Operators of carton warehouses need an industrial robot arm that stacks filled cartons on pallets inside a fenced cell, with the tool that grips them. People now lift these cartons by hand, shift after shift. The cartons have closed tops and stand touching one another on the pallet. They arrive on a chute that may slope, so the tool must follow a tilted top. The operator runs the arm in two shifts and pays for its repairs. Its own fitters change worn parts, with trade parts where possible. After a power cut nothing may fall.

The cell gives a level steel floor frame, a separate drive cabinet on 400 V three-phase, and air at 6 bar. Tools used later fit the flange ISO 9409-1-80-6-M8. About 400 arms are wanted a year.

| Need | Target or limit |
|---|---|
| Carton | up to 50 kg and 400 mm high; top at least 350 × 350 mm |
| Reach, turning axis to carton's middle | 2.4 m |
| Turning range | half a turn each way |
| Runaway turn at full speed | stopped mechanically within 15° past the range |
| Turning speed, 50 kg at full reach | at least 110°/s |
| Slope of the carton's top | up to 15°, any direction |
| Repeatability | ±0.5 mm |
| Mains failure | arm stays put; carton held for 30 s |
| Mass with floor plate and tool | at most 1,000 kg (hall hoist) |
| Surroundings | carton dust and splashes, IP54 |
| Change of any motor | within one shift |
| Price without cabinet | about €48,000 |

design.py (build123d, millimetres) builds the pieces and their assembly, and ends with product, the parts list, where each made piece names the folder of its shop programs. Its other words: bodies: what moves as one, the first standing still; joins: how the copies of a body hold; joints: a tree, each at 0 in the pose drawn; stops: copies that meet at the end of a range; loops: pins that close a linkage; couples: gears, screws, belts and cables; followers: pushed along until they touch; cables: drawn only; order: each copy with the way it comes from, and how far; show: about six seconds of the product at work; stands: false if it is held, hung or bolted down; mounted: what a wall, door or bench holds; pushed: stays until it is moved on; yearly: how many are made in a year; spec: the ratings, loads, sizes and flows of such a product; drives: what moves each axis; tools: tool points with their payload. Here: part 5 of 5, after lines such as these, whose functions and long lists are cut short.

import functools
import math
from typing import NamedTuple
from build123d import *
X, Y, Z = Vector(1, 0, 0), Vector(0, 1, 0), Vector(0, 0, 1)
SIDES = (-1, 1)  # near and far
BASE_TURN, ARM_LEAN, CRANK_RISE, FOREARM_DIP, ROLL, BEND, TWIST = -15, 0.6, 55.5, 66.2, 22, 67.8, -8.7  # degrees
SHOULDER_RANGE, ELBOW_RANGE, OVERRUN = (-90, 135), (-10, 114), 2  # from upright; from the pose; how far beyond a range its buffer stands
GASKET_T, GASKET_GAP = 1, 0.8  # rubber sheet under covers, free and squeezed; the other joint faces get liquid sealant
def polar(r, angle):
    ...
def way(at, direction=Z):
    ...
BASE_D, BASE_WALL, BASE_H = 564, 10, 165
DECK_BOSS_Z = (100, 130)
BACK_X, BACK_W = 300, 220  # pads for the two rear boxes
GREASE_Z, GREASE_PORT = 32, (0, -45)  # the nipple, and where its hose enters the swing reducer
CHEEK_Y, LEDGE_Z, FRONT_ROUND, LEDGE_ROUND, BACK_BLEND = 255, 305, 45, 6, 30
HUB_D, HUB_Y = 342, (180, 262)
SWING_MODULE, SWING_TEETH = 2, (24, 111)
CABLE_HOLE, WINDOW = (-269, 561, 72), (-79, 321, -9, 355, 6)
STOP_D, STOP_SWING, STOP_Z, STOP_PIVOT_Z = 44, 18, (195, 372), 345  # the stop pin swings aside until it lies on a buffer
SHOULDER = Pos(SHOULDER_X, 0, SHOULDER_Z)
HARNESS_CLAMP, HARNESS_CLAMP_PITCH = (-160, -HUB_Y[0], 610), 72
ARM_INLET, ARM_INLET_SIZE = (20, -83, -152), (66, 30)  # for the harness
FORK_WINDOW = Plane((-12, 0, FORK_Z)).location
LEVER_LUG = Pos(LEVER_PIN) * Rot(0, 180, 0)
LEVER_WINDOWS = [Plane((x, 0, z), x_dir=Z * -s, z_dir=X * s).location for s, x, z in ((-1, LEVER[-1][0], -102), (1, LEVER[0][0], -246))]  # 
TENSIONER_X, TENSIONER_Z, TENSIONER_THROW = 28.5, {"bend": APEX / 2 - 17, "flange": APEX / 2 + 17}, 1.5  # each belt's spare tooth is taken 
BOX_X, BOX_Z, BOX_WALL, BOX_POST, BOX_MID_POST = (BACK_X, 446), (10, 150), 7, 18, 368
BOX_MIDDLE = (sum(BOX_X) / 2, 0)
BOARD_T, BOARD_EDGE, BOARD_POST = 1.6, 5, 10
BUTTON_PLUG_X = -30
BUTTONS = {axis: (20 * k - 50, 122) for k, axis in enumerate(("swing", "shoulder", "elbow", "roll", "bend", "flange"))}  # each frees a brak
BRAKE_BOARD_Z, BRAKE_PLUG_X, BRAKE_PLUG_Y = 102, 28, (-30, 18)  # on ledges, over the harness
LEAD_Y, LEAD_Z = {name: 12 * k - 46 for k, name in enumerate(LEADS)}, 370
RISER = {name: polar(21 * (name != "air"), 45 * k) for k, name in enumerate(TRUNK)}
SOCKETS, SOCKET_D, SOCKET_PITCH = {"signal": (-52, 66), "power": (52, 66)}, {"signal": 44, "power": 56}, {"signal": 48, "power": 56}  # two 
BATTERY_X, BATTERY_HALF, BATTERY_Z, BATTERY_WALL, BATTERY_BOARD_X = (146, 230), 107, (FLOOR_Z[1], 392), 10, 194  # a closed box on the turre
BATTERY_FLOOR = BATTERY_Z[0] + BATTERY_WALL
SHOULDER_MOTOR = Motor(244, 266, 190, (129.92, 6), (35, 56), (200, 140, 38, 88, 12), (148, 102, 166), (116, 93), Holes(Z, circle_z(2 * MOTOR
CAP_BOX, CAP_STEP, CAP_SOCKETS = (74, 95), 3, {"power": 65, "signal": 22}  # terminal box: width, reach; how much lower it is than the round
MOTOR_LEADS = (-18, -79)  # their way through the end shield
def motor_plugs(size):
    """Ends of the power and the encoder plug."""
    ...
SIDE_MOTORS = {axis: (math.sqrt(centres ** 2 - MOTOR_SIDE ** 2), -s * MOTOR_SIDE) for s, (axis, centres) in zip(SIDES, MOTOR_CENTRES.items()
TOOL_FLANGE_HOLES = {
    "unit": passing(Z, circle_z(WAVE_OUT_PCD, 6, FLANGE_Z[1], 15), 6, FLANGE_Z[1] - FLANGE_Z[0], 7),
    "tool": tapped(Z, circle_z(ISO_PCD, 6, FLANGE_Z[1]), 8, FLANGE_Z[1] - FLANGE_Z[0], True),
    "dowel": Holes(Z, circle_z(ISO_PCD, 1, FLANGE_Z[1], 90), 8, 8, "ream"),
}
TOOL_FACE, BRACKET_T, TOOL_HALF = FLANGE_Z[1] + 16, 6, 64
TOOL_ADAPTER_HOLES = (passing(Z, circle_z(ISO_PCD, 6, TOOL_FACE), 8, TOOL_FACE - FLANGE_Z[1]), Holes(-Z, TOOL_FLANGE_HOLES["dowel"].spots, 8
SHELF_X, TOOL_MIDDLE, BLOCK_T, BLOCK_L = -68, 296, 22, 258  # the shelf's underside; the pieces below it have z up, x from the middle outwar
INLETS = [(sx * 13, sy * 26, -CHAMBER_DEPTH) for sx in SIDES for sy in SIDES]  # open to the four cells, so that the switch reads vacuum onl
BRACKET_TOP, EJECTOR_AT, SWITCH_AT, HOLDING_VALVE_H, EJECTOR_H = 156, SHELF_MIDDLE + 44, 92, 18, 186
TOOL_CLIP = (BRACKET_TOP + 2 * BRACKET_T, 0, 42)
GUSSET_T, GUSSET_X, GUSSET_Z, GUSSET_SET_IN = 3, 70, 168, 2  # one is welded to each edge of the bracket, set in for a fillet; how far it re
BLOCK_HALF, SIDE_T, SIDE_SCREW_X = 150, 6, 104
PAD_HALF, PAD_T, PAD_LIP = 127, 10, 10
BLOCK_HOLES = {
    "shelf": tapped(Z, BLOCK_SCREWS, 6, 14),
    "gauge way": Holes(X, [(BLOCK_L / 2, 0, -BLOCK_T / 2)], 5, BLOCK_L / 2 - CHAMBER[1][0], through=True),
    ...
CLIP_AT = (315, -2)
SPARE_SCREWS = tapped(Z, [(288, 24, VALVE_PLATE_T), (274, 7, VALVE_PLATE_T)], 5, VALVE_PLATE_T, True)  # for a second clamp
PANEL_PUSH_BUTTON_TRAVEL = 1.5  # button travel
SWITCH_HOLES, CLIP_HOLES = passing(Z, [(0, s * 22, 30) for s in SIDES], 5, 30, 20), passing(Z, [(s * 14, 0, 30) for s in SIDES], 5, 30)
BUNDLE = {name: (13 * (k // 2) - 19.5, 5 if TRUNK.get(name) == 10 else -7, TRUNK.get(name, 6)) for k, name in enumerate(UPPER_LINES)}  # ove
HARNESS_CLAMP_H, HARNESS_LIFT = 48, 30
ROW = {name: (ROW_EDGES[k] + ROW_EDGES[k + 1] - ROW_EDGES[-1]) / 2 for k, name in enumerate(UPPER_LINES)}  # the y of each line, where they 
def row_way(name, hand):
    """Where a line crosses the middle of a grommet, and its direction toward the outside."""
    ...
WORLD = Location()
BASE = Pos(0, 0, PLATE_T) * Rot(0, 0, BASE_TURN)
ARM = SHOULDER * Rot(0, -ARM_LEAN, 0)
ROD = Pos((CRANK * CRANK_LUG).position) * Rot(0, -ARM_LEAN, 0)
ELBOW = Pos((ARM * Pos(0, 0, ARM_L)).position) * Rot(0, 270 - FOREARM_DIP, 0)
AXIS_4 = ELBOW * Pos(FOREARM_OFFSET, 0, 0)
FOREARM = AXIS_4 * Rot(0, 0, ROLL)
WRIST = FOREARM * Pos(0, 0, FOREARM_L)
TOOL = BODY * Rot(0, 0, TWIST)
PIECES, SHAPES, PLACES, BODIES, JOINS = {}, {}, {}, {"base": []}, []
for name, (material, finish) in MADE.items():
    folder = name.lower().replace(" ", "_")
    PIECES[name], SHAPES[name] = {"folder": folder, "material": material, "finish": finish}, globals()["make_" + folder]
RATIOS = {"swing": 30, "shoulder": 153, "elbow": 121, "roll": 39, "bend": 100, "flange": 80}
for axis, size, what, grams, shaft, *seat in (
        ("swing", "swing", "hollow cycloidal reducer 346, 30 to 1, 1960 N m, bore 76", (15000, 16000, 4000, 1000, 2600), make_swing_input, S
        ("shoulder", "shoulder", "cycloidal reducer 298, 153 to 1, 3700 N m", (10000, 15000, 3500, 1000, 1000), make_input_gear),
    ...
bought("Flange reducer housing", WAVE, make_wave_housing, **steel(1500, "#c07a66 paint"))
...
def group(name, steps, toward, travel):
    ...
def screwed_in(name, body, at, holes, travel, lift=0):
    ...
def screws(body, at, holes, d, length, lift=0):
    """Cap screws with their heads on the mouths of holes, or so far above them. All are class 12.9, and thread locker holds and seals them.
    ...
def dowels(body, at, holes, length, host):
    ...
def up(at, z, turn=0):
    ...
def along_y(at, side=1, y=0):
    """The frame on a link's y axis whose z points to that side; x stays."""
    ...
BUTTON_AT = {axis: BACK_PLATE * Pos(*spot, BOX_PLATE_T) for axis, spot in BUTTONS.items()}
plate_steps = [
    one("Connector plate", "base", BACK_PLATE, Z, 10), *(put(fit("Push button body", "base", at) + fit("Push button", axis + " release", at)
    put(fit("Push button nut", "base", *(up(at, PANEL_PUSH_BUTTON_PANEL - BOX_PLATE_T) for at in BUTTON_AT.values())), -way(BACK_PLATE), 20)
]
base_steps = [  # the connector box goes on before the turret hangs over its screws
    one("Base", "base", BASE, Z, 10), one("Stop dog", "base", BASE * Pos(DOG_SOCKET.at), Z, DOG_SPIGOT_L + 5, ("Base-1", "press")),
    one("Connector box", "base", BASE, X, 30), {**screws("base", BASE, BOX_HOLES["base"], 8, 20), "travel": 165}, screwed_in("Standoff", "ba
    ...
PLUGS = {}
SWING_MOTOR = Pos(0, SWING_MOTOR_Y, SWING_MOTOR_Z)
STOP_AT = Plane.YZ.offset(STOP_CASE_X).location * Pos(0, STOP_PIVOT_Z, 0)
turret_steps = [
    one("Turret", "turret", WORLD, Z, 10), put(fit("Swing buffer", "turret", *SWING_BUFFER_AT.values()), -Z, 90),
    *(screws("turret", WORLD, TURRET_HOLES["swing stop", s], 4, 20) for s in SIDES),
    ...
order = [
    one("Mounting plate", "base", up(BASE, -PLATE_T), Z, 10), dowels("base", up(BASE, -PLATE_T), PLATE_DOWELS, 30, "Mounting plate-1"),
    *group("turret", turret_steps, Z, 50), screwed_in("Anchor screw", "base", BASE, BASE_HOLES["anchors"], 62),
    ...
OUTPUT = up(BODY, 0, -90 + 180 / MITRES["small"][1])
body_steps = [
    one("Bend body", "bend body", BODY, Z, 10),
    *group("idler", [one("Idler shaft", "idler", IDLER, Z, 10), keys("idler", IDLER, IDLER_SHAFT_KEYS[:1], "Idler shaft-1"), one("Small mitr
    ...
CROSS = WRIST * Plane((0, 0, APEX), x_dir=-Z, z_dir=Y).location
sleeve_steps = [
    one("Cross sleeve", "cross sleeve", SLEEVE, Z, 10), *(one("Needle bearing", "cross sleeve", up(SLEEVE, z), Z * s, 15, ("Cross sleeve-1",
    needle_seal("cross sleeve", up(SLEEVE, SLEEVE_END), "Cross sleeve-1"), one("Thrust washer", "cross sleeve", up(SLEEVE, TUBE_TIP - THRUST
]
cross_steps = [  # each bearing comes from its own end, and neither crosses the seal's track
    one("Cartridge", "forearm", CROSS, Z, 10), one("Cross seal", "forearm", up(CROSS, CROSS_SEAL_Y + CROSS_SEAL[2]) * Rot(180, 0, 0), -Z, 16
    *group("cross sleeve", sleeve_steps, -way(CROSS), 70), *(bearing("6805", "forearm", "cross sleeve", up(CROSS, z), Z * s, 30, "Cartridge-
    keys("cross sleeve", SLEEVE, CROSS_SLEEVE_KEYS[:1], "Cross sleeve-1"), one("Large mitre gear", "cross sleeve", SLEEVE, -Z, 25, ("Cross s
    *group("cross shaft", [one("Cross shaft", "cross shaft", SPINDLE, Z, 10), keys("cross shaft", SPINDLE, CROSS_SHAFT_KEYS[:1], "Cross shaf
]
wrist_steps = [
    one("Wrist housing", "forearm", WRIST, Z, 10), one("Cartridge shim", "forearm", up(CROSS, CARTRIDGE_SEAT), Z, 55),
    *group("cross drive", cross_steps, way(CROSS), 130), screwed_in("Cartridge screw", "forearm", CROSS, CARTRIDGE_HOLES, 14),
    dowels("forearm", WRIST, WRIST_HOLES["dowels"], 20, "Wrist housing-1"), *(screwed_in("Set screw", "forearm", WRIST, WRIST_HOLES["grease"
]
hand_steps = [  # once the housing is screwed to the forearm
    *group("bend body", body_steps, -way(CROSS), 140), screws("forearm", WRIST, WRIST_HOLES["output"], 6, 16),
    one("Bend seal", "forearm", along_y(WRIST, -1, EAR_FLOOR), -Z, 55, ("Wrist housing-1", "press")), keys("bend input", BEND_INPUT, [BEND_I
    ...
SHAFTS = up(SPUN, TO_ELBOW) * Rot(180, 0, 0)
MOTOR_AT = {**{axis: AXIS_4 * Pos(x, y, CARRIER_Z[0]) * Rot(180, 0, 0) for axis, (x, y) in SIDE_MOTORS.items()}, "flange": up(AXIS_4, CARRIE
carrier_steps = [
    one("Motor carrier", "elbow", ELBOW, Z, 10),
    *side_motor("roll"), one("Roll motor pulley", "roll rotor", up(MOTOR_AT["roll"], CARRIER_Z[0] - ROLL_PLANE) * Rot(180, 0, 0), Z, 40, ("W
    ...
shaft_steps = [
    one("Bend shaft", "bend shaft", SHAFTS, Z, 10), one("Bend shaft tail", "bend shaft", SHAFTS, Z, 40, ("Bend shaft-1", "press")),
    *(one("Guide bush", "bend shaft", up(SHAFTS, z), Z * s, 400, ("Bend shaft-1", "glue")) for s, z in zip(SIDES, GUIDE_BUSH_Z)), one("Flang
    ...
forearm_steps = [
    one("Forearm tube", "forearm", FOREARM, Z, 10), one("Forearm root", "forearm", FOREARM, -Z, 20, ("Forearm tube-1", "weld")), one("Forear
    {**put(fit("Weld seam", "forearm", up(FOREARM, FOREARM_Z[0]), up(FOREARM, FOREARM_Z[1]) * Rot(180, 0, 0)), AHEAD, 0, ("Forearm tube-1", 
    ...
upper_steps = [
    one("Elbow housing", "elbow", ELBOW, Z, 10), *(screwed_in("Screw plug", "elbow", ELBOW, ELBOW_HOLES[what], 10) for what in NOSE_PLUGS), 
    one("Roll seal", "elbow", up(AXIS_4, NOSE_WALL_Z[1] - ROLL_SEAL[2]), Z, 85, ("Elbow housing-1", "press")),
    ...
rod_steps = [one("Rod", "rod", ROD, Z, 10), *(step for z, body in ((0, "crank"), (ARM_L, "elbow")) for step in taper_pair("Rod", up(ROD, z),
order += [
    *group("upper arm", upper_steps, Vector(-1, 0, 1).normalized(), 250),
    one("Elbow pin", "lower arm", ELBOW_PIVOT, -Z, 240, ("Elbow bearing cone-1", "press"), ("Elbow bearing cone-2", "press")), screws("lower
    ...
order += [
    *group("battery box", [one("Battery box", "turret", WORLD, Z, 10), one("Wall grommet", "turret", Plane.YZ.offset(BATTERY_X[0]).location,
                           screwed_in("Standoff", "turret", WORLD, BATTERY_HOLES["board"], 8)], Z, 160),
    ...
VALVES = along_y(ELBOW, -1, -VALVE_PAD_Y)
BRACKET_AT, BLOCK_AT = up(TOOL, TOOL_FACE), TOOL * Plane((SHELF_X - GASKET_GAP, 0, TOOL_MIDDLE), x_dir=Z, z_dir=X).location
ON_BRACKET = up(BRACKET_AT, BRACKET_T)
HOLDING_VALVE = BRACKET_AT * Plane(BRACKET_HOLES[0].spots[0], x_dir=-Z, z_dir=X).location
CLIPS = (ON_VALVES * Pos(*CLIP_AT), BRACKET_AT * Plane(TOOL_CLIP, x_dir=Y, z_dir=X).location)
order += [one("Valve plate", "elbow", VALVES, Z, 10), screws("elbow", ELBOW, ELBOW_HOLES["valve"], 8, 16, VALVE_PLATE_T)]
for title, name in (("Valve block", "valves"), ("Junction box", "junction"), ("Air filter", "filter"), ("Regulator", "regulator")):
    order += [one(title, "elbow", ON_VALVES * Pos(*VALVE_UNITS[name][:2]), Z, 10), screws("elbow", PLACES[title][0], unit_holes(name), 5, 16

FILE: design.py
order += [
    one("Hose clamp", "elbow", CLIPS[0], Z, 10), screws("elbow", CLIPS[0], CLIP_HOLES, 5, 35), screws("elbow", VALVES, SPARE_SCREWS, 5, 8),
    dowels("tool", TOOL, TOOL_FLANGE_HOLES["dowel"], 16, "Tool flange-1"), one("Tool adapter", "tool", TOOL, Z, 15),
    *group("tool bracket", [one("Tool bracket", "tool", BRACKET_AT, Z, 10),
                            *(one("Tool gusset", "tool", along_y(BRACKET_AT, -1, s * TOOL_HALF + GUSSET_T * (s > 0)), Z * -s, 10, ("Tool bracket-1", "weld")) for s in SIDES)], way(TOOL), 10),
    screws("tool", TOOL, TOOL_ADAPTER_HOLES[0], 8, 35, BRACKET_T),
    one("Vacuum switch", "tool", ON_BRACKET * Pos(SWITCH_AT, 0), Z, 10), screws("tool", ON_BRACKET * Pos(SWITCH_AT, 0), SWITCH_HOLES, 5, 16), one("Hose clamp", "tool", CLIPS[1], Z, 10), screws("tool", CLIPS[1], CLIP_HOLES, 5, 35),
    *group("suction block", [one("Suction block", "tool", BLOCK_AT, Z, 10), one("Tool gasket", "tool", BLOCK_AT, Z, 10), one("Suction pad", "tool", up(BLOCK_AT, -BLOCK_T - PAD_T), -Z, 10, ("Suction block-1", "glue")),
                             screwed_in("Air fitting", "tool", BLOCK_AT, BLOCK_HOLES["gauge"], 10)], -way(BLOCK_AT), 15),
    screws("tool", BLOCK_AT, BLOCK_HOLES["shelf"], 6, 18, GASKET_GAP + BRACKET_T),
    one("Holding valve", "tool", HOLDING_VALVE, Z, 10), one("Ejector", "tool", up(HOLDING_VALVE, HOLDING_VALVE_H), Z, 10),
]
for side in SIDES:
    order += [one("Side plate", "tool", along_y(BLOCK_AT, -1, side * BLOCK_HALF + SIDE_T * (side > 0)), Z * -side, 10), screws("tool", BLOCK_AT, BLOCK_HOLES[side], 8, 18, SIDE_T)]


def placed(name):
    shape = SHAPES[name]()
    return [at * shape for at in PLACES[name]]


# ---------------------------------------------------------------- how it moves
def hinge(name, on, moves, at, direction=Z, span=None, **more):
    return {"name": name, "type": "hinge", "on": on, "moves": moves, "at": list(at.position), "axis": list(way(at, direction)), **({"range": [round(v, 1) for v in span]} if span else {}), **more}


def spinning(name, on, at, direction=Z):
    return hinge(name, on, name, at, direction)


def couple(follows, drive, ratio, first, second, **more):
    return {"follows": follows, "drive": drive, **({"ratio": ratio} if ratio else {}), "between": [first, second], **more}


joints = [
    hinge("swing", "base", "turret", WORLD, Z, (-180 + BASE_TURN, 180 + BASE_TURN)),
    hinge("shoulder", "turret", "lower arm", SHOULDER, -Y, [end - ARM_LEAN for end in SHOULDER_RANGE]),
    hinge("elbow", "lower arm", "elbow", ELBOW, Y, ELBOW_RANGE),  # against the lower arm; its motor turns the crank
    hinge("roll", "elbow", "forearm", FOREARM, Z, (-190 - ROLL, 190 - ROLL)),
    hinge("bend", "forearm", "bend body", WRIST, Y, (-125 - BEND, 125 - BEND)),
    hinge("flange", "bend body", "tool", TOOL, Z, (-360 - TWIST, 360 - TWIST)),
    hinge("crank", "turret", "crank", SHOULDER, -Y, (-ELBOW_RANGE[1], SHOULDER_RANGE[1] - ARM_LEAN - ELBOW_RANGE[0])),  # shoulder less elbow: leaning back, the elbow opens so much less
    spinning("rod", "crank", ROD, -Y),
    hinge("stop pin", "turret", "stop pin", STOP_AT, Z, (-STOP_SWING, STOP_SWING)),
    spinning("swing input", "turret", WORLD), spinning("swing rotor", "turret", SWING_MOTOR),
    spinning("shoulder rotor", "turret", SHOULDER, -Y), spinning("elbow rotor", "turret", SHOULDER, -Y),
    spinning("roll input", "elbow", AXIS_4), spinning("roll rotor", "elbow", MOTOR_AT["roll"], -Z),
    spinning("bend input", "forearm", WRIST, Y), spinning("cross sleeve", "forearm", CROSS), spinning("bend shaft", "forearm", SHAFTS), spinning("bend rotor", "elbow", MOTOR_AT["bend"]),
    spinning("flange input", "bend body", OUTPUT), spinning("idler", "bend body", WRIST, Y), spinning("cross shaft", "forearm", CROSS), spinning("flange rotor", "forearm", SHAFTS),
    *(spinning(axis + " tensioner", "forearm", WRIST * Pos(TENSIONER_X, 0, z), Y) for axis, z in TENSIONER_Z.items()),
    *(hinge(axis + " release", "base", axis + " release", at, -Z, (0, PANEL_PUSH_BUTTON_TRAVEL), type="slide") for axis, at in BUTTON_AT.items()),
]

couples = [
    couple("swing input", "swing", RATIOS["swing"], "Swing reducer input-1", "Swing reducer carrier-1", unit=True),
    couple("swing rotor", "swing input", -SWING_TEETH[1] / SWING_TEETH[0], "Swing pinion-1", "Swing wheel-1"),
    couple("shoulder rotor", "shoulder", RATIOS["shoulder"], "Shoulder reducer input-1", "Shoulder reducer carrier-1", unit=True),
    couple("elbow rotor", "crank", RATIOS["elbow"], "Elbow reducer input-1", "Elbow reducer carrier-1", unit=True),
    couple("roll input", "roll", -RATIOS["roll"], "Roll reducer input-1", "Roll reducer carrier-1", unit=True),
    couple("roll rotor", "roll input", None, "Roll motor pulley-1", "Roll pulley-1", belt="Roll belt-1"),
    couple("bend input", "bend", RATIOS["bend"] + 1, "Bend reducer input-1", "Bend reducer case-1", unit=True),
    couple("cross sleeve", "bend input", None, "Plain bend pulley-1", "Bend pulley-1", belt="Bend belt-1"),
    couple("bend shaft", "cross sleeve", -1, "Large mitre gear-2", "Large mitre gear-1"),
    couple("bend rotor", "bend shaft", None, "Motor pulley-1", "Shaft pulley-1", belt="Motor belt-1"),
    couple("flange input", "flange", -RATIOS["flange"], "Flange reducer wave generator-1", "Flange reducer output-1", unit=True),
    couple("idler", "flange input", 1, "Small mitre gear-1", "Small mitre gear-2"),
    couple("cross shaft", "idler", None, "Plain flange pulley-1", "Flange pulley-1", belt="Flange belt-1"),
    couple("flange rotor", "cross shaft", -1, "Small mitre gear-4", "Small mitre gear-3"),
    couple("bend tensioner", "cross sleeve", None, "Bearing 3201 outer ring-1", "Plain bend pulley-1", belt="Bend belt-1", crossed=True),
    couple("flange tensioner", "cross shaft", None, "Bearing 3201 outer ring-2", "Plain flange pulley-1", belt="Flange belt-1", crossed=True),
]
drives = [  # motor torque x ratio x 0.75 to 0.8, or what the reducer bears if that is less
    {"joint": "swing", "by": ["Swing motor stator-1", "Swing motor rotor-1"], "rated": 1650, "peak": 4200, "speed": 175, "brake": True},
    {"joint": "shoulder", "by": ["Shoulder stator-1", "Shoulder rotor-1"], "rated": 2800, "peak": 7000, "speed": 150, "brake": True},
    {"joint": "elbow", "by": ["Shoulder stator-2", "Shoulder rotor-2"], "rated": 2200, "peak": 5500, "speed": 175, "brake": True, "with": "shoulder"},
    {"joint": "roll", "by": ["Wrist motor stator-1", "Wrist motor rotor-1"], "rated": 250, "peak": 700, "speed": 250, "brake": True},
    {"joint": "bend", "by": ["Wrist motor stator-2", "Wrist motor rotor-2"], "rated": 245, "peak": 612, "speed": 250, "brake": True, "with": "roll"},
    {"joint": "flange", "by": ["Wrist motor stator-3", "Wrist motor rotor-3"], "rated": 153, "peak": 395, "speed": 355, "brake": True, "with": "roll"},
]


# ---------------------------------------------------------------- cables
def on(body, at, *spots):
    """Points of a cable on a body: each a place and a direction in that frame."""
    return [[body, [round(c, 1) for c in (at * Pos(spot[:3])).position], [round(c, 3) for c in way(at, Vector(spot[3:]))]] for spot in spots]


def cable(d, *runs, finish="black rubber"):
    return {"d": d, "finish": finish, "through": [point for run in runs for point in run]}


def bands(d, ends, count, share, finish):
    """Short sleeves at even steps between two points of a cable; each covers that share of its step."""
    (body, start, first), (_, end, second) = ends
    run = Edge.make_spline([Vector(start), Vector(end)], [Vector(first), Vector(second)])
    return [cable(d, on(body, WORLD, *((*(run @ t), *(run % t)) for t in ((k + 0.5 + s * share / 2) / count for s in SIDES))), finish=finish) for k in range(count)]


# x, y, z, heading in degrees, drift in y. The harness rises free from the cable tube, which gives the swing 700 mm to twist, and turns down through the clamp.
# From there it hangs in a loop of 640 mm to the arm's grommet; the ends of the shoulder's range take 540.
CLAMPED_Y = HARNESS_CLAMP[1] + HARNESS_LIFT
SHOULDER_LOOP = [(-35, -105, 480, 95, -0.5), (-45, CLAMPED_Y, 630, 90, 0), (-102, CLAMPED_Y, 688, 180, 0), *((HARNESS_CLAMP[0], CLAMPED_Y, HARNESS_CLAMP[2] - s * 18, 270, 0) for s in SIDES),
                 (-112, -132, 412, 270, 0.1), (-178, -118, 342, 180, 0.12), (-244, -104, 412, 90, 0.12), (-283, -91, 528, 120, 0.1)]


def from_base(name):
    """From a socket through the box, under the deck and up the cable tube."""
    u, v = RISER[name]
    y = 0.7 * v + (0 if name == "air" else SOCKETS["signal" if name in ("link", "signal") else "power"][0])
    return (on("base", BASE, (BOX_X[1] - 8, y, 66 + 0.7 * u, -1, 0, 0), (BACK_X, 1.5 * v, 62 + 0.8 * u, -1, 0, 0), (63, v, 30 + u, -1, 0, 0), (u, v, 93, 0, 0, 1), (u, v, 112, 0, 0, 1))
            + on("turret", WORLD, (u, v, 335, 0, 0, 1)))


def from_board(name):
    """From the battery board, through the grommet of its box."""
    y = LEAD_Y[name]
    return on("turret", WORLD, (BATTERY_BOARD_X, y, BATTERY_FLOOR + BOARD_POST + 8, 0, 0, 1), (BATTERY_X[0] + BATTERY_WALL, y, LEAD_Z, -1, 0, 0), (130, y, LEAD_Z, -1, 0, 0))


def through_grommet(body, at, name, hand, outward=1):
    middle, toward = row_way(name, hand)
    return on(body, at, *((*(middle + toward * outward * s * 12), *(toward * outward)) for s in SIDES))


def to_elbow(name):
    """Through the loop into the lower arm, out in its fork, and through the lever. Between the fork's grommet and the lever's first, 305 mm lie free:
    as the elbow opens they unroll from its hub into the fork, bent no tighter than 35 mm, and nothing slides over an edge."""
    w, (u, v, _), (x0, y0, z0) = ROW[name], BUNDLE[name], ARM_INLET
    loop = [(x + u * dz, y + v, z - u * dx, dx, drift, dz) for x, y, z, heading, drift in SHOULDER_LOOP for dx, dz in [polar(1, heading)]]
    return (on("turret", WORLD, *loop) + on("lower arm", ARM, (x0 + u, y0 + v, z0 - 4, 0, 0, 1), (x0 + u, y0 + v, z0 + 30, 0, 0, 1))
            + on("lower arm", ARM, (0.8 * w - 10, 0.5 * w - 60, 110, -0.4, 0.15, 1), (-60, w, 330, 0, 0, 1), (19, w, 634, 0.08, 0, 1))
            + through_grommet("lower arm", ARM * FORK_WINDOW, name, -1) + on("lower arm", ARM, (-47, w, 752, 0, 0, 1)) + on("elbow", ELBOW, (-74, w, 6, -0.3, 0, -1))
            + through_grommet("elbow", ELBOW * LEVER_WINDOWS[0], name, 1, -1) + through_grommet("elbow", ELBOW * LEVER_WINDOWS[1], name, 1))


def to_wrist_motor(axis, power):
    w, plug = ROW[axis if power else axis + " encoder"], motor_plugs("wrist")[power]
    over = [(170, 1.5 * w, -425 - 14 * power, 1, 0, 0)] if axis in SIDE_MOTORS else [(110 + 16 * power, 0.6 * w, -412 - 14 * power, 1, 0, 0)]
    return to_elbow(axis if power else axis + " encoder") + on("elbow", ELBOW, (86, w, -310, 0, 0, -1), (86, w, -375, 0, 0, -1), *over) + on("elbow", MOTOR_AT[axis], (*plug, 0, 0, -1))


def to_shoulder_motor(axis, power):
    """Out through the hole in the cheek, to the elbow plug."""
    s, rise, plug = (-1 if axis == "shoulder" else 1), (14 if power else -14), PLUGS[axis][not power]
    x, z, _ = CABLE_HOLE
    if s < 0:  # inside the cheek's box, clear of the loop
        inside = [(25, -110, 385 + rise, -0.1, -1, 0), (-105, -215, 410 + rise, -1, 0, 0.4), (-222, -203, 520 + rise, -0.7, 0, 0.7), (x, -CHEEK_Y, z + rise, -0.15, -1, 0.15)]
    else:
        inside = [(-105, 25, 375 + rise, -1, 0.4, 0), (-215, 100, 480 + rise, -0.5, 0.35, 0.8), (x, HUB_Y[0], z + rise, 0, 1, 0), (x, CHEEK_Y - 5, z + rise, 0, 1, 0)]
    return (on("turret", WORLD, *inside, (x + 42, plug.position.Y - s * 55, plug.position.Z - rise, 0, s, 0))
            + on("turret", plug, (0, 0, 0, -1, 0, 0)))


def to_swing_motor(power):
    x = 52 + 16 * power
    return on("turret", WORLD, (x, 35, 450, 0, 0.02, 1), (x, 37, 500, 0, 0.1, 1), (x - 14, 78, 600, -0.3, 1, 0.2)) + on("turret", SWING_MOTOR, (*motor_plugs("swing")[power], 0, 0, -1))


def motor_leads(axis):
    """Inside a shoulder motor: from its sockets to the winding, the brake and the encoder."""
    at, back, inside = PLACES["Motor housing"][axis == "elbow"], SHOULDER_MOTOR.length, 7 - CAP_BOX[1]
    power, cores = back + CAP_SOCKETS["power"], [polar(3.5, 90 * k) for k in range(4)]
    down = lambda u, v, *end: on("turret", at, (u - 4, inside - 6, power + v, 0, 1, 0), (MOTOR_LEADS[0] + u, v - 64, power - 26, -0.2, 0, -1), *((MOTOR_LEADS[0] + u, MOTOR_LEADS[1] + v, z, 0, 0, -1) for z in (back + 3, 160)), end)
    return [*(cable(3.6, down(u, v, MOTOR_LEADS[0] + u, MOTOR_LEADS[1] + v - 2, 100, 0, 0, -1)) for u, v in (cores[0], *cores[2:])),  # three cores of 2.5 mm2
            cable(3, down(*cores[1], -16, -72, 135, 0, 0.5, -1)),
            cable(3.6, on("turret", at, (8, inside, power, 0.3, 1, 0), (22, -74, power - 24, 0, -0.2, -1), (20, -76, back + 3.4, 0, 0.7, -0.7)), finish=EARTH),
            cable(4, on("turret", at, (0, inside, back + CAP_SOCKETS["signal"], 0, 1, 0), (0, -19, back + 14, 0, 1, 0)))]


DRESS = (on("elbow", ELBOW, (CLIP_AT[0], -149, CLIP_AT[1] - 12, 0, 0, 1), (299, -149, 122, -0.15, 0, 1), (225, -149, 416, -0.33, 0, 1), (170, -145, 564, -0.42, 0, 1), (33, -135, 847, -0.42, 0.06, 1), (13, -115, 1004, 0.45, 0.25, 0.85), (80, -95, 1055, 0.9, 0.3, 0.3), (254, -30, 1075, 0.92, 0.38, 0.05))
         + on("tool", TOOL, (157, -22, 168, 0.3, 0.2, 1), (164, -16, 196, 0.3, 0.2, 1), (TOOL_CLIP[0] + 15, 0, TOOL_FACE + TOOL_CLIP[2] - 10, 0, 0, 1), (TOOL_CLIP[0] + 15, 0, TOOL_FACE + TOOL_CLIP[2] + 12, 0, 0, 1)))
COIL = [(338 + u, v - 66, 92 - 2.2 * k, -v, u, 0) for k, (u, v) in enumerate(polar(37, 90 * k - 90) for k in range(11))]
HOSE, EARTH, DRESS_END = "grey rubber", "green and yellow plastic", TOOL_FACE + TOOL_CLIP[2] + 10
# Supply, all from the cabinet (left out; its stop buttons cut the drives and the brake rail on two channels):
#   400 V three-phase from six servo drives, power socket, rated and peak: swing 11 and 28 A, shoulder and elbow 15 and 38 A, on 46 A contacts there and at the motors;
#     each wrist motor 3.6 and 11 A, on 13 A contacts
#   24 V 6 A brake rail, power socket, through the brake release board: main brakes 1.1 A each, wrist brakes 0.5 A each; for the six release buttons the enabling switch restores it
#     (a button carries only its transistor's gate divider, 1.4 mA; each coil discharges against a 27 V suppressor, so that its brake closes at once)
#   5 V 1 A encoder rail, signal socket, through the battery board, whose 3.6 V cell keeps the turn counts; nothing on that board carries more
#   24 V 1 A tool rail, signal socket: junction box, four valve coils 0.1 A each, vacuum switch
# Swing, shoulder, elbow motors and brakes: drives 1 to 3 and brake outputs 1 to 3, by the three 14 mm cables (4 x 2.5 + 2 x 1 mm2)
# Roll, bend, flange motors and brakes: drives 4 to 6 and brake outputs 4 to 6, by the three 10 mm cables (4 x 1.5 + 2 x 0.5 mm2)
# Six encoders: 6 mm cables to the battery board, and on by the 9 mm link to the drives' encoder inputs
# Each rail has its fuse in the cabinet. Earth: a screw and lug in the connector box, and each motor's own core
# Valves and vacuum switch: the cabinet's tool inputs and outputs, by the 8 mm signal cable. Air, 6 bar: inlet, filter, regulator, valves, ejector
# The ejector's valve is open without current and the blow-off's is shut, so a stop keeps the carton. The robot lifts, and goes on carrying, only while the switch reads 0.5 bar of vacuum.
# The air comes from a receiver beside the cabinet (left out: 50 l behind a non-return valve and a pressure switch), which runs the ejector for 45 s after the mains fail;
#   the holding valve alone bridges only a second on porous board
cables = [
    cable(14, from_base("swing"), to_swing_motor(True)), cable(6, from_board("swing"), to_swing_motor(False)),
    *(lead for axis in PLUGS for lead in (cable(14, from_base(axis), to_shoulder_motor(axis, True)), cable(6, from_board(axis), to_shoulder_motor(axis, False)), *motor_leads(axis))),
    *(lead for axis in MOTOR_AT for lead in (cable(10, from_base(axis), to_wrist_motor(axis, True)), cable(6, from_board(axis), to_wrist_motor(axis, False)))),
    cable(9, from_base("link"), [[body, spot, [-c for c in toward]] for body, spot, toward in from_board("link")[::-1]]),
    *(cable(5, on("base", BASE, (BOX_MIDDLE[0] + BRAKE_PLUG_X, y, BRAKE_BOARD_Z + 19, 0, 0, 1), (378 + y / 6, 52, 140, -0.4, 1, 0), (357 + y / 6, 86, 100, 0, 0, -1), (BOX_X[1] - 8, SOCKETS["power"][0] + y / 4, 54, 1, 0, 0))) for y in BRAKE_PLUG_Y),
    cable(5, on("base", BASE, (BOX_X[1] - 8, SOCKETS["power"][0] + 14, 62, -1, 0, 0), (370, 78, 85, 0, 0, 1), (BOX_MIDDLE[0] + 18, 82, BRAKE_BOARD_Z + 4, 1, 0, 0)), finish=EARTH),
    *(cable(3, on("base", BASE, (BOX_MIDDLE[0] + BUTTON_PLUG_X, y / 7, BRAKE_BOARD_Z + 18, 0, 0, 1), (372, 0.45 * y, 132, 1, y / 80, 0), (BOX_X[1] - 16, y, z, 1, 0, 0))) for y, z in BUTTONS.values()),
    cable(6, on("base", BASE, (0, BASE_WALL + 14 - BASE_D / 2, GREASE_Z, 0, 1, 0), (0, -95, GREASE_Z, 0, 1, 0), (*GREASE_PORT, DECK_BOSS_Z[0] - 22, 0, 0, 1)), finish="white plastic"),  # grease
    cable(8, from_base("signal"), to_elbow("signal"), on("elbow", VALVES, (88, -318, -78, 0.15, -0.7, 0.7), (140, -350, 15, 0.8, -0.2, 0.5), (255, -355, 26, 1, 0, 0), (312, -299, 24, 0, 1, 0))),
    cable(10, from_base("air"), to_elbow("air"), on("elbow", VALVES, (90, -300, -62, 0.25, -0.45, 0.85), (130, -315, 8, 0.8, -0.3, 0.4), (205, -325, 14, 1, 0, 0), (258, -270, 14, 0, 1, 0), (318, -133, 31, 0, 1, 0)), finish=HOSE),
    cable(8, on("elbow", VALVES, (310, -105, 57, 0, 0, 1), *COIL, (344, 38, 25, 0, 1, 0)), finish=HOSE),
    cable(8, on("elbow", VALVES, (344, 62, 45, 0, 0, 1), (385, 0, 75, 0.2, -1, 0), (345, -105, 105, -1, -0.5, 0), (250, -150, 95, -0.7, -0.7, 0), (222, -188, 49, 0, 0, -1)), finish=HOSE),
    cable(8, on("elbow", VALVES, (184, -188, 49, 0, 0, 1), (235, -135, 70, 0.7, 0.7, -0.2), (CLIP_AT[0] - 4, -14, 20, 0, 1, 0)), finish=HOSE),
    cable(5, on("elbow", VALVES, (282, -262, 30, -1, 0, 0), (234, -240, 30, -1, 0, 0))), cable(5, on("elbow", VALVES, (295, -225, 34, 0, 1, 0), (280, -110, 34, 0, 1, 0), (CLIP_AT[0] + 4, -14, 20, 0, 1, 0))),
    # the dress pack belongs to this tool and has slack for palletizing; with it the cell's program keeps the wrist well inside the robot's own ranges
    cable(20, DRESS),  # two hoses and a lead in one sleeve
    *bands(27, DRESS[5:7], 3, 0.88, "white plastic"), *bands(27, DRESS[6:8], 5, 0.9, "white plastic"), *bands(27, DRESS[8:10], 2, 0.8, "white plastic"),  # its spiral guards
    *(tie for k in (1, 3, 4) for tie in bands(24, DRESS[k:k + 2], 2, 0.07, "black plastic")),  # and its ties
    cable(6, on("elbow", VALVES, (184, -206, 49, 0, 0, 1), (228, -140, 84, 0.7, 0.7, -0.2), (CLIP_AT[0], -14, 26, 0, 1, 0)), finish=HOSE),  # blow-off
    cable(6, on("tool", TOOL, (183, 6, DRESS_END, 0, 0.2, 1), (140, 22, 322, -1, 0, 0), (-15, 12, 305, -1, -0.1, 0)), on("tool", HOLDING_VALVE, (29, 0, HOLDING_VALVE_H / 2, -1, 0, 0)), finish=HOSE),
    cable(10, on("tool", TOOL, (187, 0, DRESS_END, 0.3, 0, 1), (205, 0, 335, 0, 0, 1), (SHELF_X + BRACKET_T + HOLDING_VALVE_H + EJECTOR_H, 0, TOOL_MIDDLE + EJECTOR_AT, -1, 0, 0)), finish=HOSE),
    cable(10, on("tool", TOOL, (179, 0, DRESS_END, 0, 0, 1), (136, -8, 324, -1, 0, 0), (SWITCH_AT, 0, TOOL_FACE + BRACKET_T + 30, 0, 0, -1))),
    cable(10, on("tool", TOOL, (SWITCH_AT + 8, -10, TOOL_FACE + BRACKET_T + 30, 0, 0, 1), (138, -38, 370, 0.1, 0, 1), (112, -30, 474, -0.7, 0, 0.7), (25, -15, 517, -1, 0, 0)), on("tool", BLOCK_AT, (BLOCK_L / 2 + 20, 0, -BLOCK_T / 2, -1, 0, 0)), finish=HOSE),
]

if __name__ == "__main__":
    assembly = Compound(children=[
        *placed("Mounting plate"),  # Mounting plate
        *placed("Base"),  # Base
        *placed("Connector box"),  # Connector box
        *placed("Box gasket"),  # Box gasket
        *placed("Box lid"),  # Box lid
        *placed("Connector plate"),  # Connector plate
        *placed("Cable tube"),  # Cable tube
        *placed("Turret"),  # Turret
        *placed("Rear cover"),  # Rear cover
        *placed("Stop pin"),  # Stop pin
        *placed("Stop dog"),  # Stop dog
        *placed("Swing buffer"),  # Swing buffer
        *placed("Battery box"),  # Battery box
        *placed("Battery gasket"),  # Battery gasket
        *placed("Battery lid"),  # Battery lid
        *placed("Brake release board"),  # Brake release board
        *placed("Battery board"),  # Battery board
        *placed("Swing pinion"),  # Swing pinion
        *placed("Swing wheel"),  # Swing wheel
        *placed("Motor adapter"),  # Motor adapter
        *placed("Motor housing"),  # Motor housing
        *placed("End shield"),  # End shield
        *placed("Encoder cap"),  # Encoder cap
        *placed("Motor shaft"),  # Motor shaft
        *placed("Lower arm"),  # Lower arm
        *placed("Crank"),  # Crank
        *placed("Rod"),  # Rod
        *placed("Ear plate"),  # Ear plate
        *placed("Rod pin"),  # Rod pin
        *placed("Rod sleeve"),  # Rod sleeve
        *placed("Elbow pin"),  # Elbow pin
        *placed("Elbow sleeve"),  # Elbow sleeve
        *placed("Elbow cap"),  # Elbow cap
        *placed("Elbow housing"),  # Elbow housing
        *placed("Motor carrier"),  # Motor carrier
        *placed("Motor spacer"),  # Motor spacer
        *placed("Rod spacer"),  # Rod spacer
        *placed("Elbow spacer"),  # Elbow spacer
        *placed("Hatch cover"),  # Hatch cover
        *placed("Roll sleeve"),  # Roll sleeve
        *placed("Forearm root"),  # Forearm root
        *placed("Forearm tube"),  # Forearm tube
        *placed("Forearm end"),  # Forearm end
        *placed("Bend shaft"),  # Bend shaft
        *placed("Bend shaft tail"),  # Bend shaft tail
        *placed("Flange shaft"),  # Flange shaft
        *placed("Guide bush"),  # Guide bush
        *placed("Wrist housing"),  # Wrist housing
        *placed("Cartridge"),  # Cartridge
        *placed("Cartridge shim"),  # Cartridge shim
        *placed("Cross sleeve"),  # Cross sleeve
        *placed("Cross shaft"),  # Cross shaft
        *placed("Belt gasket"),  # Belt gasket
        *placed("Belt cover"),  # Belt cover
        *placed("Bend body"),  # Bend body
        *placed("Idler shaft"),  # Idler shaft
        *placed("Output shaft"),  # Output shaft
        *placed("Quill"),  # Quill
        *placed("Flange guard"),  # Flange guard
        *placed("Tool flange"),  # Tool flange
        *placed("Valve plate"),  # Valve plate
        *placed("Tool adapter"),  # Tool adapter
        *placed("Tool bracket"),  # Tool bracket
        *placed("Tool gusset"),  # Tool gusset
        *placed("Tool gasket"),  # Tool gasket
        *placed("Suction pad"),  # Suction pad
        *placed("Suction block"),  # Suction block
        *placed("Side plate"),  # Side plate
        *placed("Swing reducer case"),  # Swing reducer case
        *placed("Swing reducer carrier"),  # Swing reducer carrier
        *placed("Swing reducer disc"),  # Swing reducer disc
        *placed("Swing reducer bearing"),  # Swing reducer bearing
        *placed("Swing reducer input"),  # Swing reducer input
        *placed("Shoulder reducer case"),  # Shoulder reducer case
        *placed("Shoulder reducer carrier"),  # Shoulder reducer carrier
        *placed("Shoulder reducer disc"),  # Shoulder reducer disc
        *placed("Shoulder reducer bearing"),  # Shoulder reducer bearing
        *placed("Shoulder reducer input"),  # Shoulder reducer input
        *placed("Elbow reducer case"),  # Elbow reducer case
        *placed("Elbow reducer carrier"),  # Elbow reducer carrier
        *placed("Elbow reducer disc"),  # Elbow reducer disc
        *placed("Elbow reducer bearing"),  # Elbow reducer bearing
        *placed("Elbow reducer input"),  # Elbow reducer input
        *placed("Roll reducer case"),  # Roll reducer case
        *placed("Roll reducer carrier"),  # Roll reducer carrier
        *placed("Roll reducer disc"),  # Roll reducer disc
        *placed("Roll reducer bearing"),  # Roll reducer bearing
        *placed("Roll reducer input"),  # Roll reducer input
        *placed("Bend reducer case"),  # Bend reducer case
        *placed("Bend reducer carrier"),  # Bend reducer carrier
        *placed("Bend reducer disc"),  # Bend reducer disc
        *placed("Bend reducer bearing"),  # Bend reducer bearing
        *placed("Bend reducer input"),  # Bend reducer input
        *placed("Flange reducer housing"),  # Flange reducer housing
        *placed("Flange reducer output"),  # Flange reducer output
        *placed("Flange reducer wave generator"),  # Flange reducer wave generator
        *placed("Swing motor frame"),  # Swing motor frame
        *placed("Swing motor stator"),  # Swing motor stator
        *placed("Swing motor rotor"),  # Swing motor rotor
        *placed("Swing motor brake"),  # Swing motor brake
        *placed("Swing motor bearing"),  # Swing motor bearing
        *placed("Swing motor encoder"),  # Swing motor encoder
        *placed("Swing motor cap"),  # Swing motor cap
        *placed("Wrist motor frame"),  # Wrist motor frame
        *placed("Wrist motor stator"),  # Wrist motor stator
        *placed("Wrist motor rotor"),  # Wrist motor rotor
        *placed("Wrist motor brake"),  # Wrist motor brake
        *placed("Wrist motor bearing"),  # Wrist motor bearing
        *placed("Wrist motor encoder"),  # Wrist motor encoder
        *placed("Wrist motor cap"),  # Wrist motor cap
        *placed("Shoulder stator"),  # Shoulder stator
        *placed("Shoulder rotor"),  # Shoulder rotor
        *placed("Shoulder brake"),  # Shoulder brake
        *placed("Shoulder brake disc"),  # Shoulder brake disc
        *placed("Encoder"),  # Encoder
        *placed("Encoder disc"),  # Encoder disc
        *placed("Motor power socket"),  # Motor power socket
        *placed("Short plug"),  # Short plug
        *placed("Motor signal socket"),  # Motor signal socket
        *placed("Long plug"),  # Long plug
        *placed("Base power socket"),  # Base power socket
        *placed("Base power plug"),  # Base power plug
        *placed("Base signal socket"),  # Base signal socket
        *placed("Base signal plug"),  # Base signal plug
        *placed("Push button body"),  # Push button body
        *placed("Push button"),  # Push button
        *placed("Push button nut"),  # Push button nut
        *placed("Large mitre gear"),  # Large mitre gear
        *placed("Small mitre gear"),  # Small mitre gear
        *placed("Motor pulley"),  # Motor pulley
        *placed("Shaft pulley"),  # Shaft pulley
        *placed("Bend pulley"),  # Bend pulley
        *placed("Plain bend pulley"),  # Plain bend pulley
        *placed("Flange pulley"),  # Flange pulley
        *placed("Plain flange pulley"),  # Plain flange pulley
        *placed("Roll motor pulley"),  # Roll motor pulley
        *placed("Roll pulley"),  # Roll pulley
        *placed("Bend belt"),  # Bend belt
        *placed("Flange belt"),  # Flange belt
        *placed("Motor belt"),  # Motor belt
        *placed("Roll belt"),  # Roll belt
        *placed("Eccentric bush"),  # Eccentric bush
        *placed("Roller spacer"),  # Roller spacer
        *placed("Bend tensioner screw"),  # Bend tensioner screw
        *placed("Flange tensioner screw"),  # Flange tensioner screw
        *placed("Cartridge screw"),  # Cartridge screw
        *placed("Thrust washer"),  # Thrust washer
        *placed("Wave washer"),  # Wave washer
        *placed("Coupling"),  # Coupling
        *placed("Needle bearing"),  # Needle bearing
        *placed("Bearing 6001 outer ring"),  # Bearing 6001 outer ring
        *placed("Bearing 6001 inner ring"),  # Bearing 6001 inner ring
        *placed("Bearing 3201 outer ring"),  # Bearing 3201 outer ring
        *placed("Bearing 3201 inner ring"),  # Bearing 3201 inner ring
        *placed("Bearing 6204 outer ring"),  # Bearing 6204 outer ring
        *placed("Bearing 6204 inner ring"),  # Bearing 6204 inner ring
        *placed("Bearing 6005 outer ring"),  # Bearing 6005 outer ring
        *placed("Bearing 6005 inner ring"),  # Bearing 6005 inner ring
        *placed("Bearing 6805 outer ring"),  # Bearing 6805 outer ring
        *placed("Bearing 6805 inner ring"),  # Bearing 6805 inner ring
        *placed("Bearing 6901 outer ring"),  # Bearing 6901 outer ring
        *placed("Bearing 6901 inner ring"),  # Bearing 6901 inner ring
        *placed("Bearing 6208 outer ring"),  # Bearing 6208 outer ring
        *placed("Bearing 6208 inner ring"),  # Bearing 6208 inner ring
        *placed("Elbow bearing cup"),  # Elbow bearing cup
        *placed("Elbow bearing cone"),  # Elbow bearing cone
        *placed("Rod bearing cup"),  # Rod bearing cup
        *placed("Rod bearing cone"),  # Rod bearing cone
        *placed("Elbow seal"),  # Elbow seal
        *placed("Rod seal"),  # Rod seal
        *placed("Motor seal"),  # Motor seal
        *placed("Tube seal"),  # Tube seal
        *placed("Flange seal"),  # Flange seal
        *placed("Roll seal"),  # Roll seal
        *placed("Input seal"),  # Input seal
        *placed("Bend seal"),  # Bend seal
        *placed("Cross seal"),  # Cross seal
        *placed("Forearm seal"),  # Forearm seal
        *placed("Needle seal"),  # Needle seal
        *placed("Elbow locknut"),  # Elbow locknut
        *placed("Rod locknut"),  # Rod locknut
        *placed("Anchor screw"),  # Anchor screw
        *placed("Eye bolt"),  # Eye bolt
        *placed("Arm buffer"),  # Arm buffer
        *placed("Stop buffer"),  # Stop buffer
        *placed("Stop axle"),  # Stop axle
        *placed("Ear dowel"),  # Ear dowel
        *placed("Sealing cap"),  # Sealing cap
        *placed("Screw plug"),  # Screw plug
        *placed("Square nut"),  # Square nut
        *placed("Grease nipple M10"),  # Grease nipple M10
        *placed("Grease fitting"),  # Grease fitting
        *placed("Standoff"),  # Standoff
        *placed("Set screw"),  # Set screw
        *placed("Short set screw"),  # Short set screw
        *placed("Air fitting"),  # Air fitting
        *placed("Air inlet"),  # Air inlet
        *placed("Ejector"),  # Ejector
        *placed("Holding valve"),  # Holding valve
        *placed("Arm grommet"),  # Arm grommet
        *placed("Harness clamp"),  # Harness clamp
        *placed("Tube grommet"),  # Tube grommet
        *placed("Wall grommet"),  # Wall grommet
        *placed("Fork grommet"),  # Fork grommet
        *placed("Lever grommet"),  # Lever grommet
        *placed("Wear strip"),  # Wear strip
        *placed("Weld seam"),  # Weld seam
        *placed("Tube mouth"),  # Tube mouth
        *placed("Vacuum switch"),  # Vacuum switch
        *placed("Hose clamp"),  # Hose clamp
        *placed("Valve block"),  # Valve block
        *placed("Junction box"),  # Junction box
        *placed("Air filter"),  # Air filter
        *placed("Regulator"),  # Regulator
        *placed("Cap screw M8x20"),  # Cap screw M8x20
        *placed("Cap screw M3x6"),  # Cap screw M3x6
        *placed("Lock washer M5"),  # Lock washer M5
        *placed("Earth lug M5"),  # Earth lug M5
        *placed("Cap screw M5x8"),  # Cap screw M5x8
        *placed("Cap screw M5x14"),  # Cap screw M5x14
        *placed("Cap screw M4x10"),  # Cap screw M4x10
        *placed("Cap screw M5x12"),  # Cap screw M5x12
        *placed("Cap screw M12x50"),  # Cap screw M12x50
        *placed("Cap screw M12x45"),  # Cap screw M12x45
        *placed("Cap screw M6x18"),  # Cap screw M6x18
        *placed("Cap screw M4x20"),  # Cap screw M4x20
        *placed("Dowel 12x30"),  # Dowel 12x30
        *placed("Cap screw M12x40"),  # Cap screw M12x40
        *placed("Cap screw M6x55"),  # Cap screw M6x55
        *placed("Cap screw M12x120"),  # Cap screw M12x120
        *placed("Cap screw M10x70"),  # Cap screw M10x70
        *placed("Key 8x7x25"),  # Key 8x7x25
        *placed("Key 10x8x40"),  # Key 10x8x40
        *placed("Cap screw M10x45"),  # Cap screw M10x45
        *placed("Cap screw M6x70"),  # Cap screw M6x70
        *placed("Cap screw M8x30"),  # Cap screw M8x30
        *placed("Cap screw M3x8"),  # Cap screw M3x8
        *placed("Lock washer M4"),  # Lock washer M4
        *placed("Earth lug M4"),  # Earth lug M4
        *placed("Cap screw M4x8"),  # Cap screw M4x8
        *placed("Cap screw M4x60"),  # Cap screw M4x60
        *placed("Cap screw M10x200"),  # Cap screw M10x200
        *placed("Key 4x4x12"),  # Key 4x4x12
        *placed("Key 5x5x20"),  # Key 5x5x20
        *placed("Cap screw M5x20"),  # Cap screw M5x20
        *placed("Cap screw M5x35"),  # Cap screw M5x35
        *placed("Cap screw M6x16"),  # Cap screw M6x16
        *placed("Key 8x5x14"),  # Key 8x5x14
        *placed("Dowel 8x20"),  # Dowel 8x20
        *placed("Key 8x5x16"),  # Key 8x5x16
        *placed("Key 4x4x16"),  # Key 4x4x16
        *placed("Cap screw M8x80"),  # Cap screw M8x80
        *placed("Cap screw M10x35"),  # Cap screw M10x35
        *placed("Cap screw M4x14"),  # Cap screw M4x14
        *placed("Cap screw M6x25"),  # Cap screw M6x25
        *placed("Key 14x6x32"),  # Key 14x6x32
        *placed("Dowel 6x18"),  # Dowel 6x18
        *placed("Cap screw M6x30"),  # Cap screw M6x30
        *placed("Cap screw M5x16"),  # Cap screw M5x16
        *placed("Cap screw M6x20"),  # Cap screw M6x20
        *placed("Cap screw M6x10"),  # Cap screw M6x10
        *placed("Cap screw M8x16"),  # Cap screw M8x16
        *placed("Dowel 8x16"),  # Dowel 8x16
        *placed("Cap screw M8x35"),  # Cap screw M8x35
        *placed("Cap screw M8x18"),  # Cap screw M8x18
    ])

product = {
    "name": "Six-axis palletizing robot with a parallel elbow rod",
    "yearly": 400,
    "pieces": PIECES,
    "bodies": BODIES,
    "joins": JOINS,
    "joints": joints,
    "loops": [{"between": ["rod", "elbow"], "at": list((ELBOW * LEVER_LUG).position), "axis": [0, 1, 0]}],
    "couples": couples,
    "followers": [{"joint": "stop pin", "between": ["Stop pin-1", "Stop dog-1"], "pushed": True}],
    "stops": [{"joint": "stop pin", "at": s * STOP_SWING, "between": ["Stop pin-1", f"Swing buffer-{k}"]} for k, s in enumerate(SIDES, 1)],
    "drives": drives,
    "tools": [{"on": "Suction block-1", "at": list(up(BLOCK_AT, -BLOCK_T - PAD_T).position), "payload_kg": 50}],
    "cables": cables,
    "order": order,
    "stands": False,
    "mounted": ["Mounting plate-1"],
    "show": [
        {"move": {"shoulder": 10, "elbow": 12, "bend": -2, "flange": -1}, "seconds": 0.8},
        {"move": {"shoulder": -8, "elbow": 52, "roll": -19, "bend": -62, "flange": 6}, "seconds": 1.2},
        {"move": {"swing": 95, "shoulder": 20, "elbow": 60, "roll": -68, "bend": -32, "flange": 49}, "seconds": 1.4},
        {"move": {"swing": 95, "shoulder": 44, "elbow": 54, "roll": -51, "bend": -8, "flange": 24}, "seconds": 1},
        {"move": {"swing": 40, "shoulder": 5, "elbow": 45, "roll": -21, "bend": -42, "flange": 8}, "seconds": 1},
        {"move": {"swing": 0, "shoulder": 0, "elbow": 0, "bend": 0, "roll": 0, "flange": 0}, "seconds": 1},
    ],
    "spec": {
        "volts": 400,
        "grams": 780000,
        "flows": [{"of": "air", "in": list((BLOCK_AT * Pos(*INLETS[0]) * Pos(0, 0, -5)).position), "out": list(up(PLACES["Ejector"][0], 10).position), "bore": 8}],  # from the suction pad to the ejector
    },
}
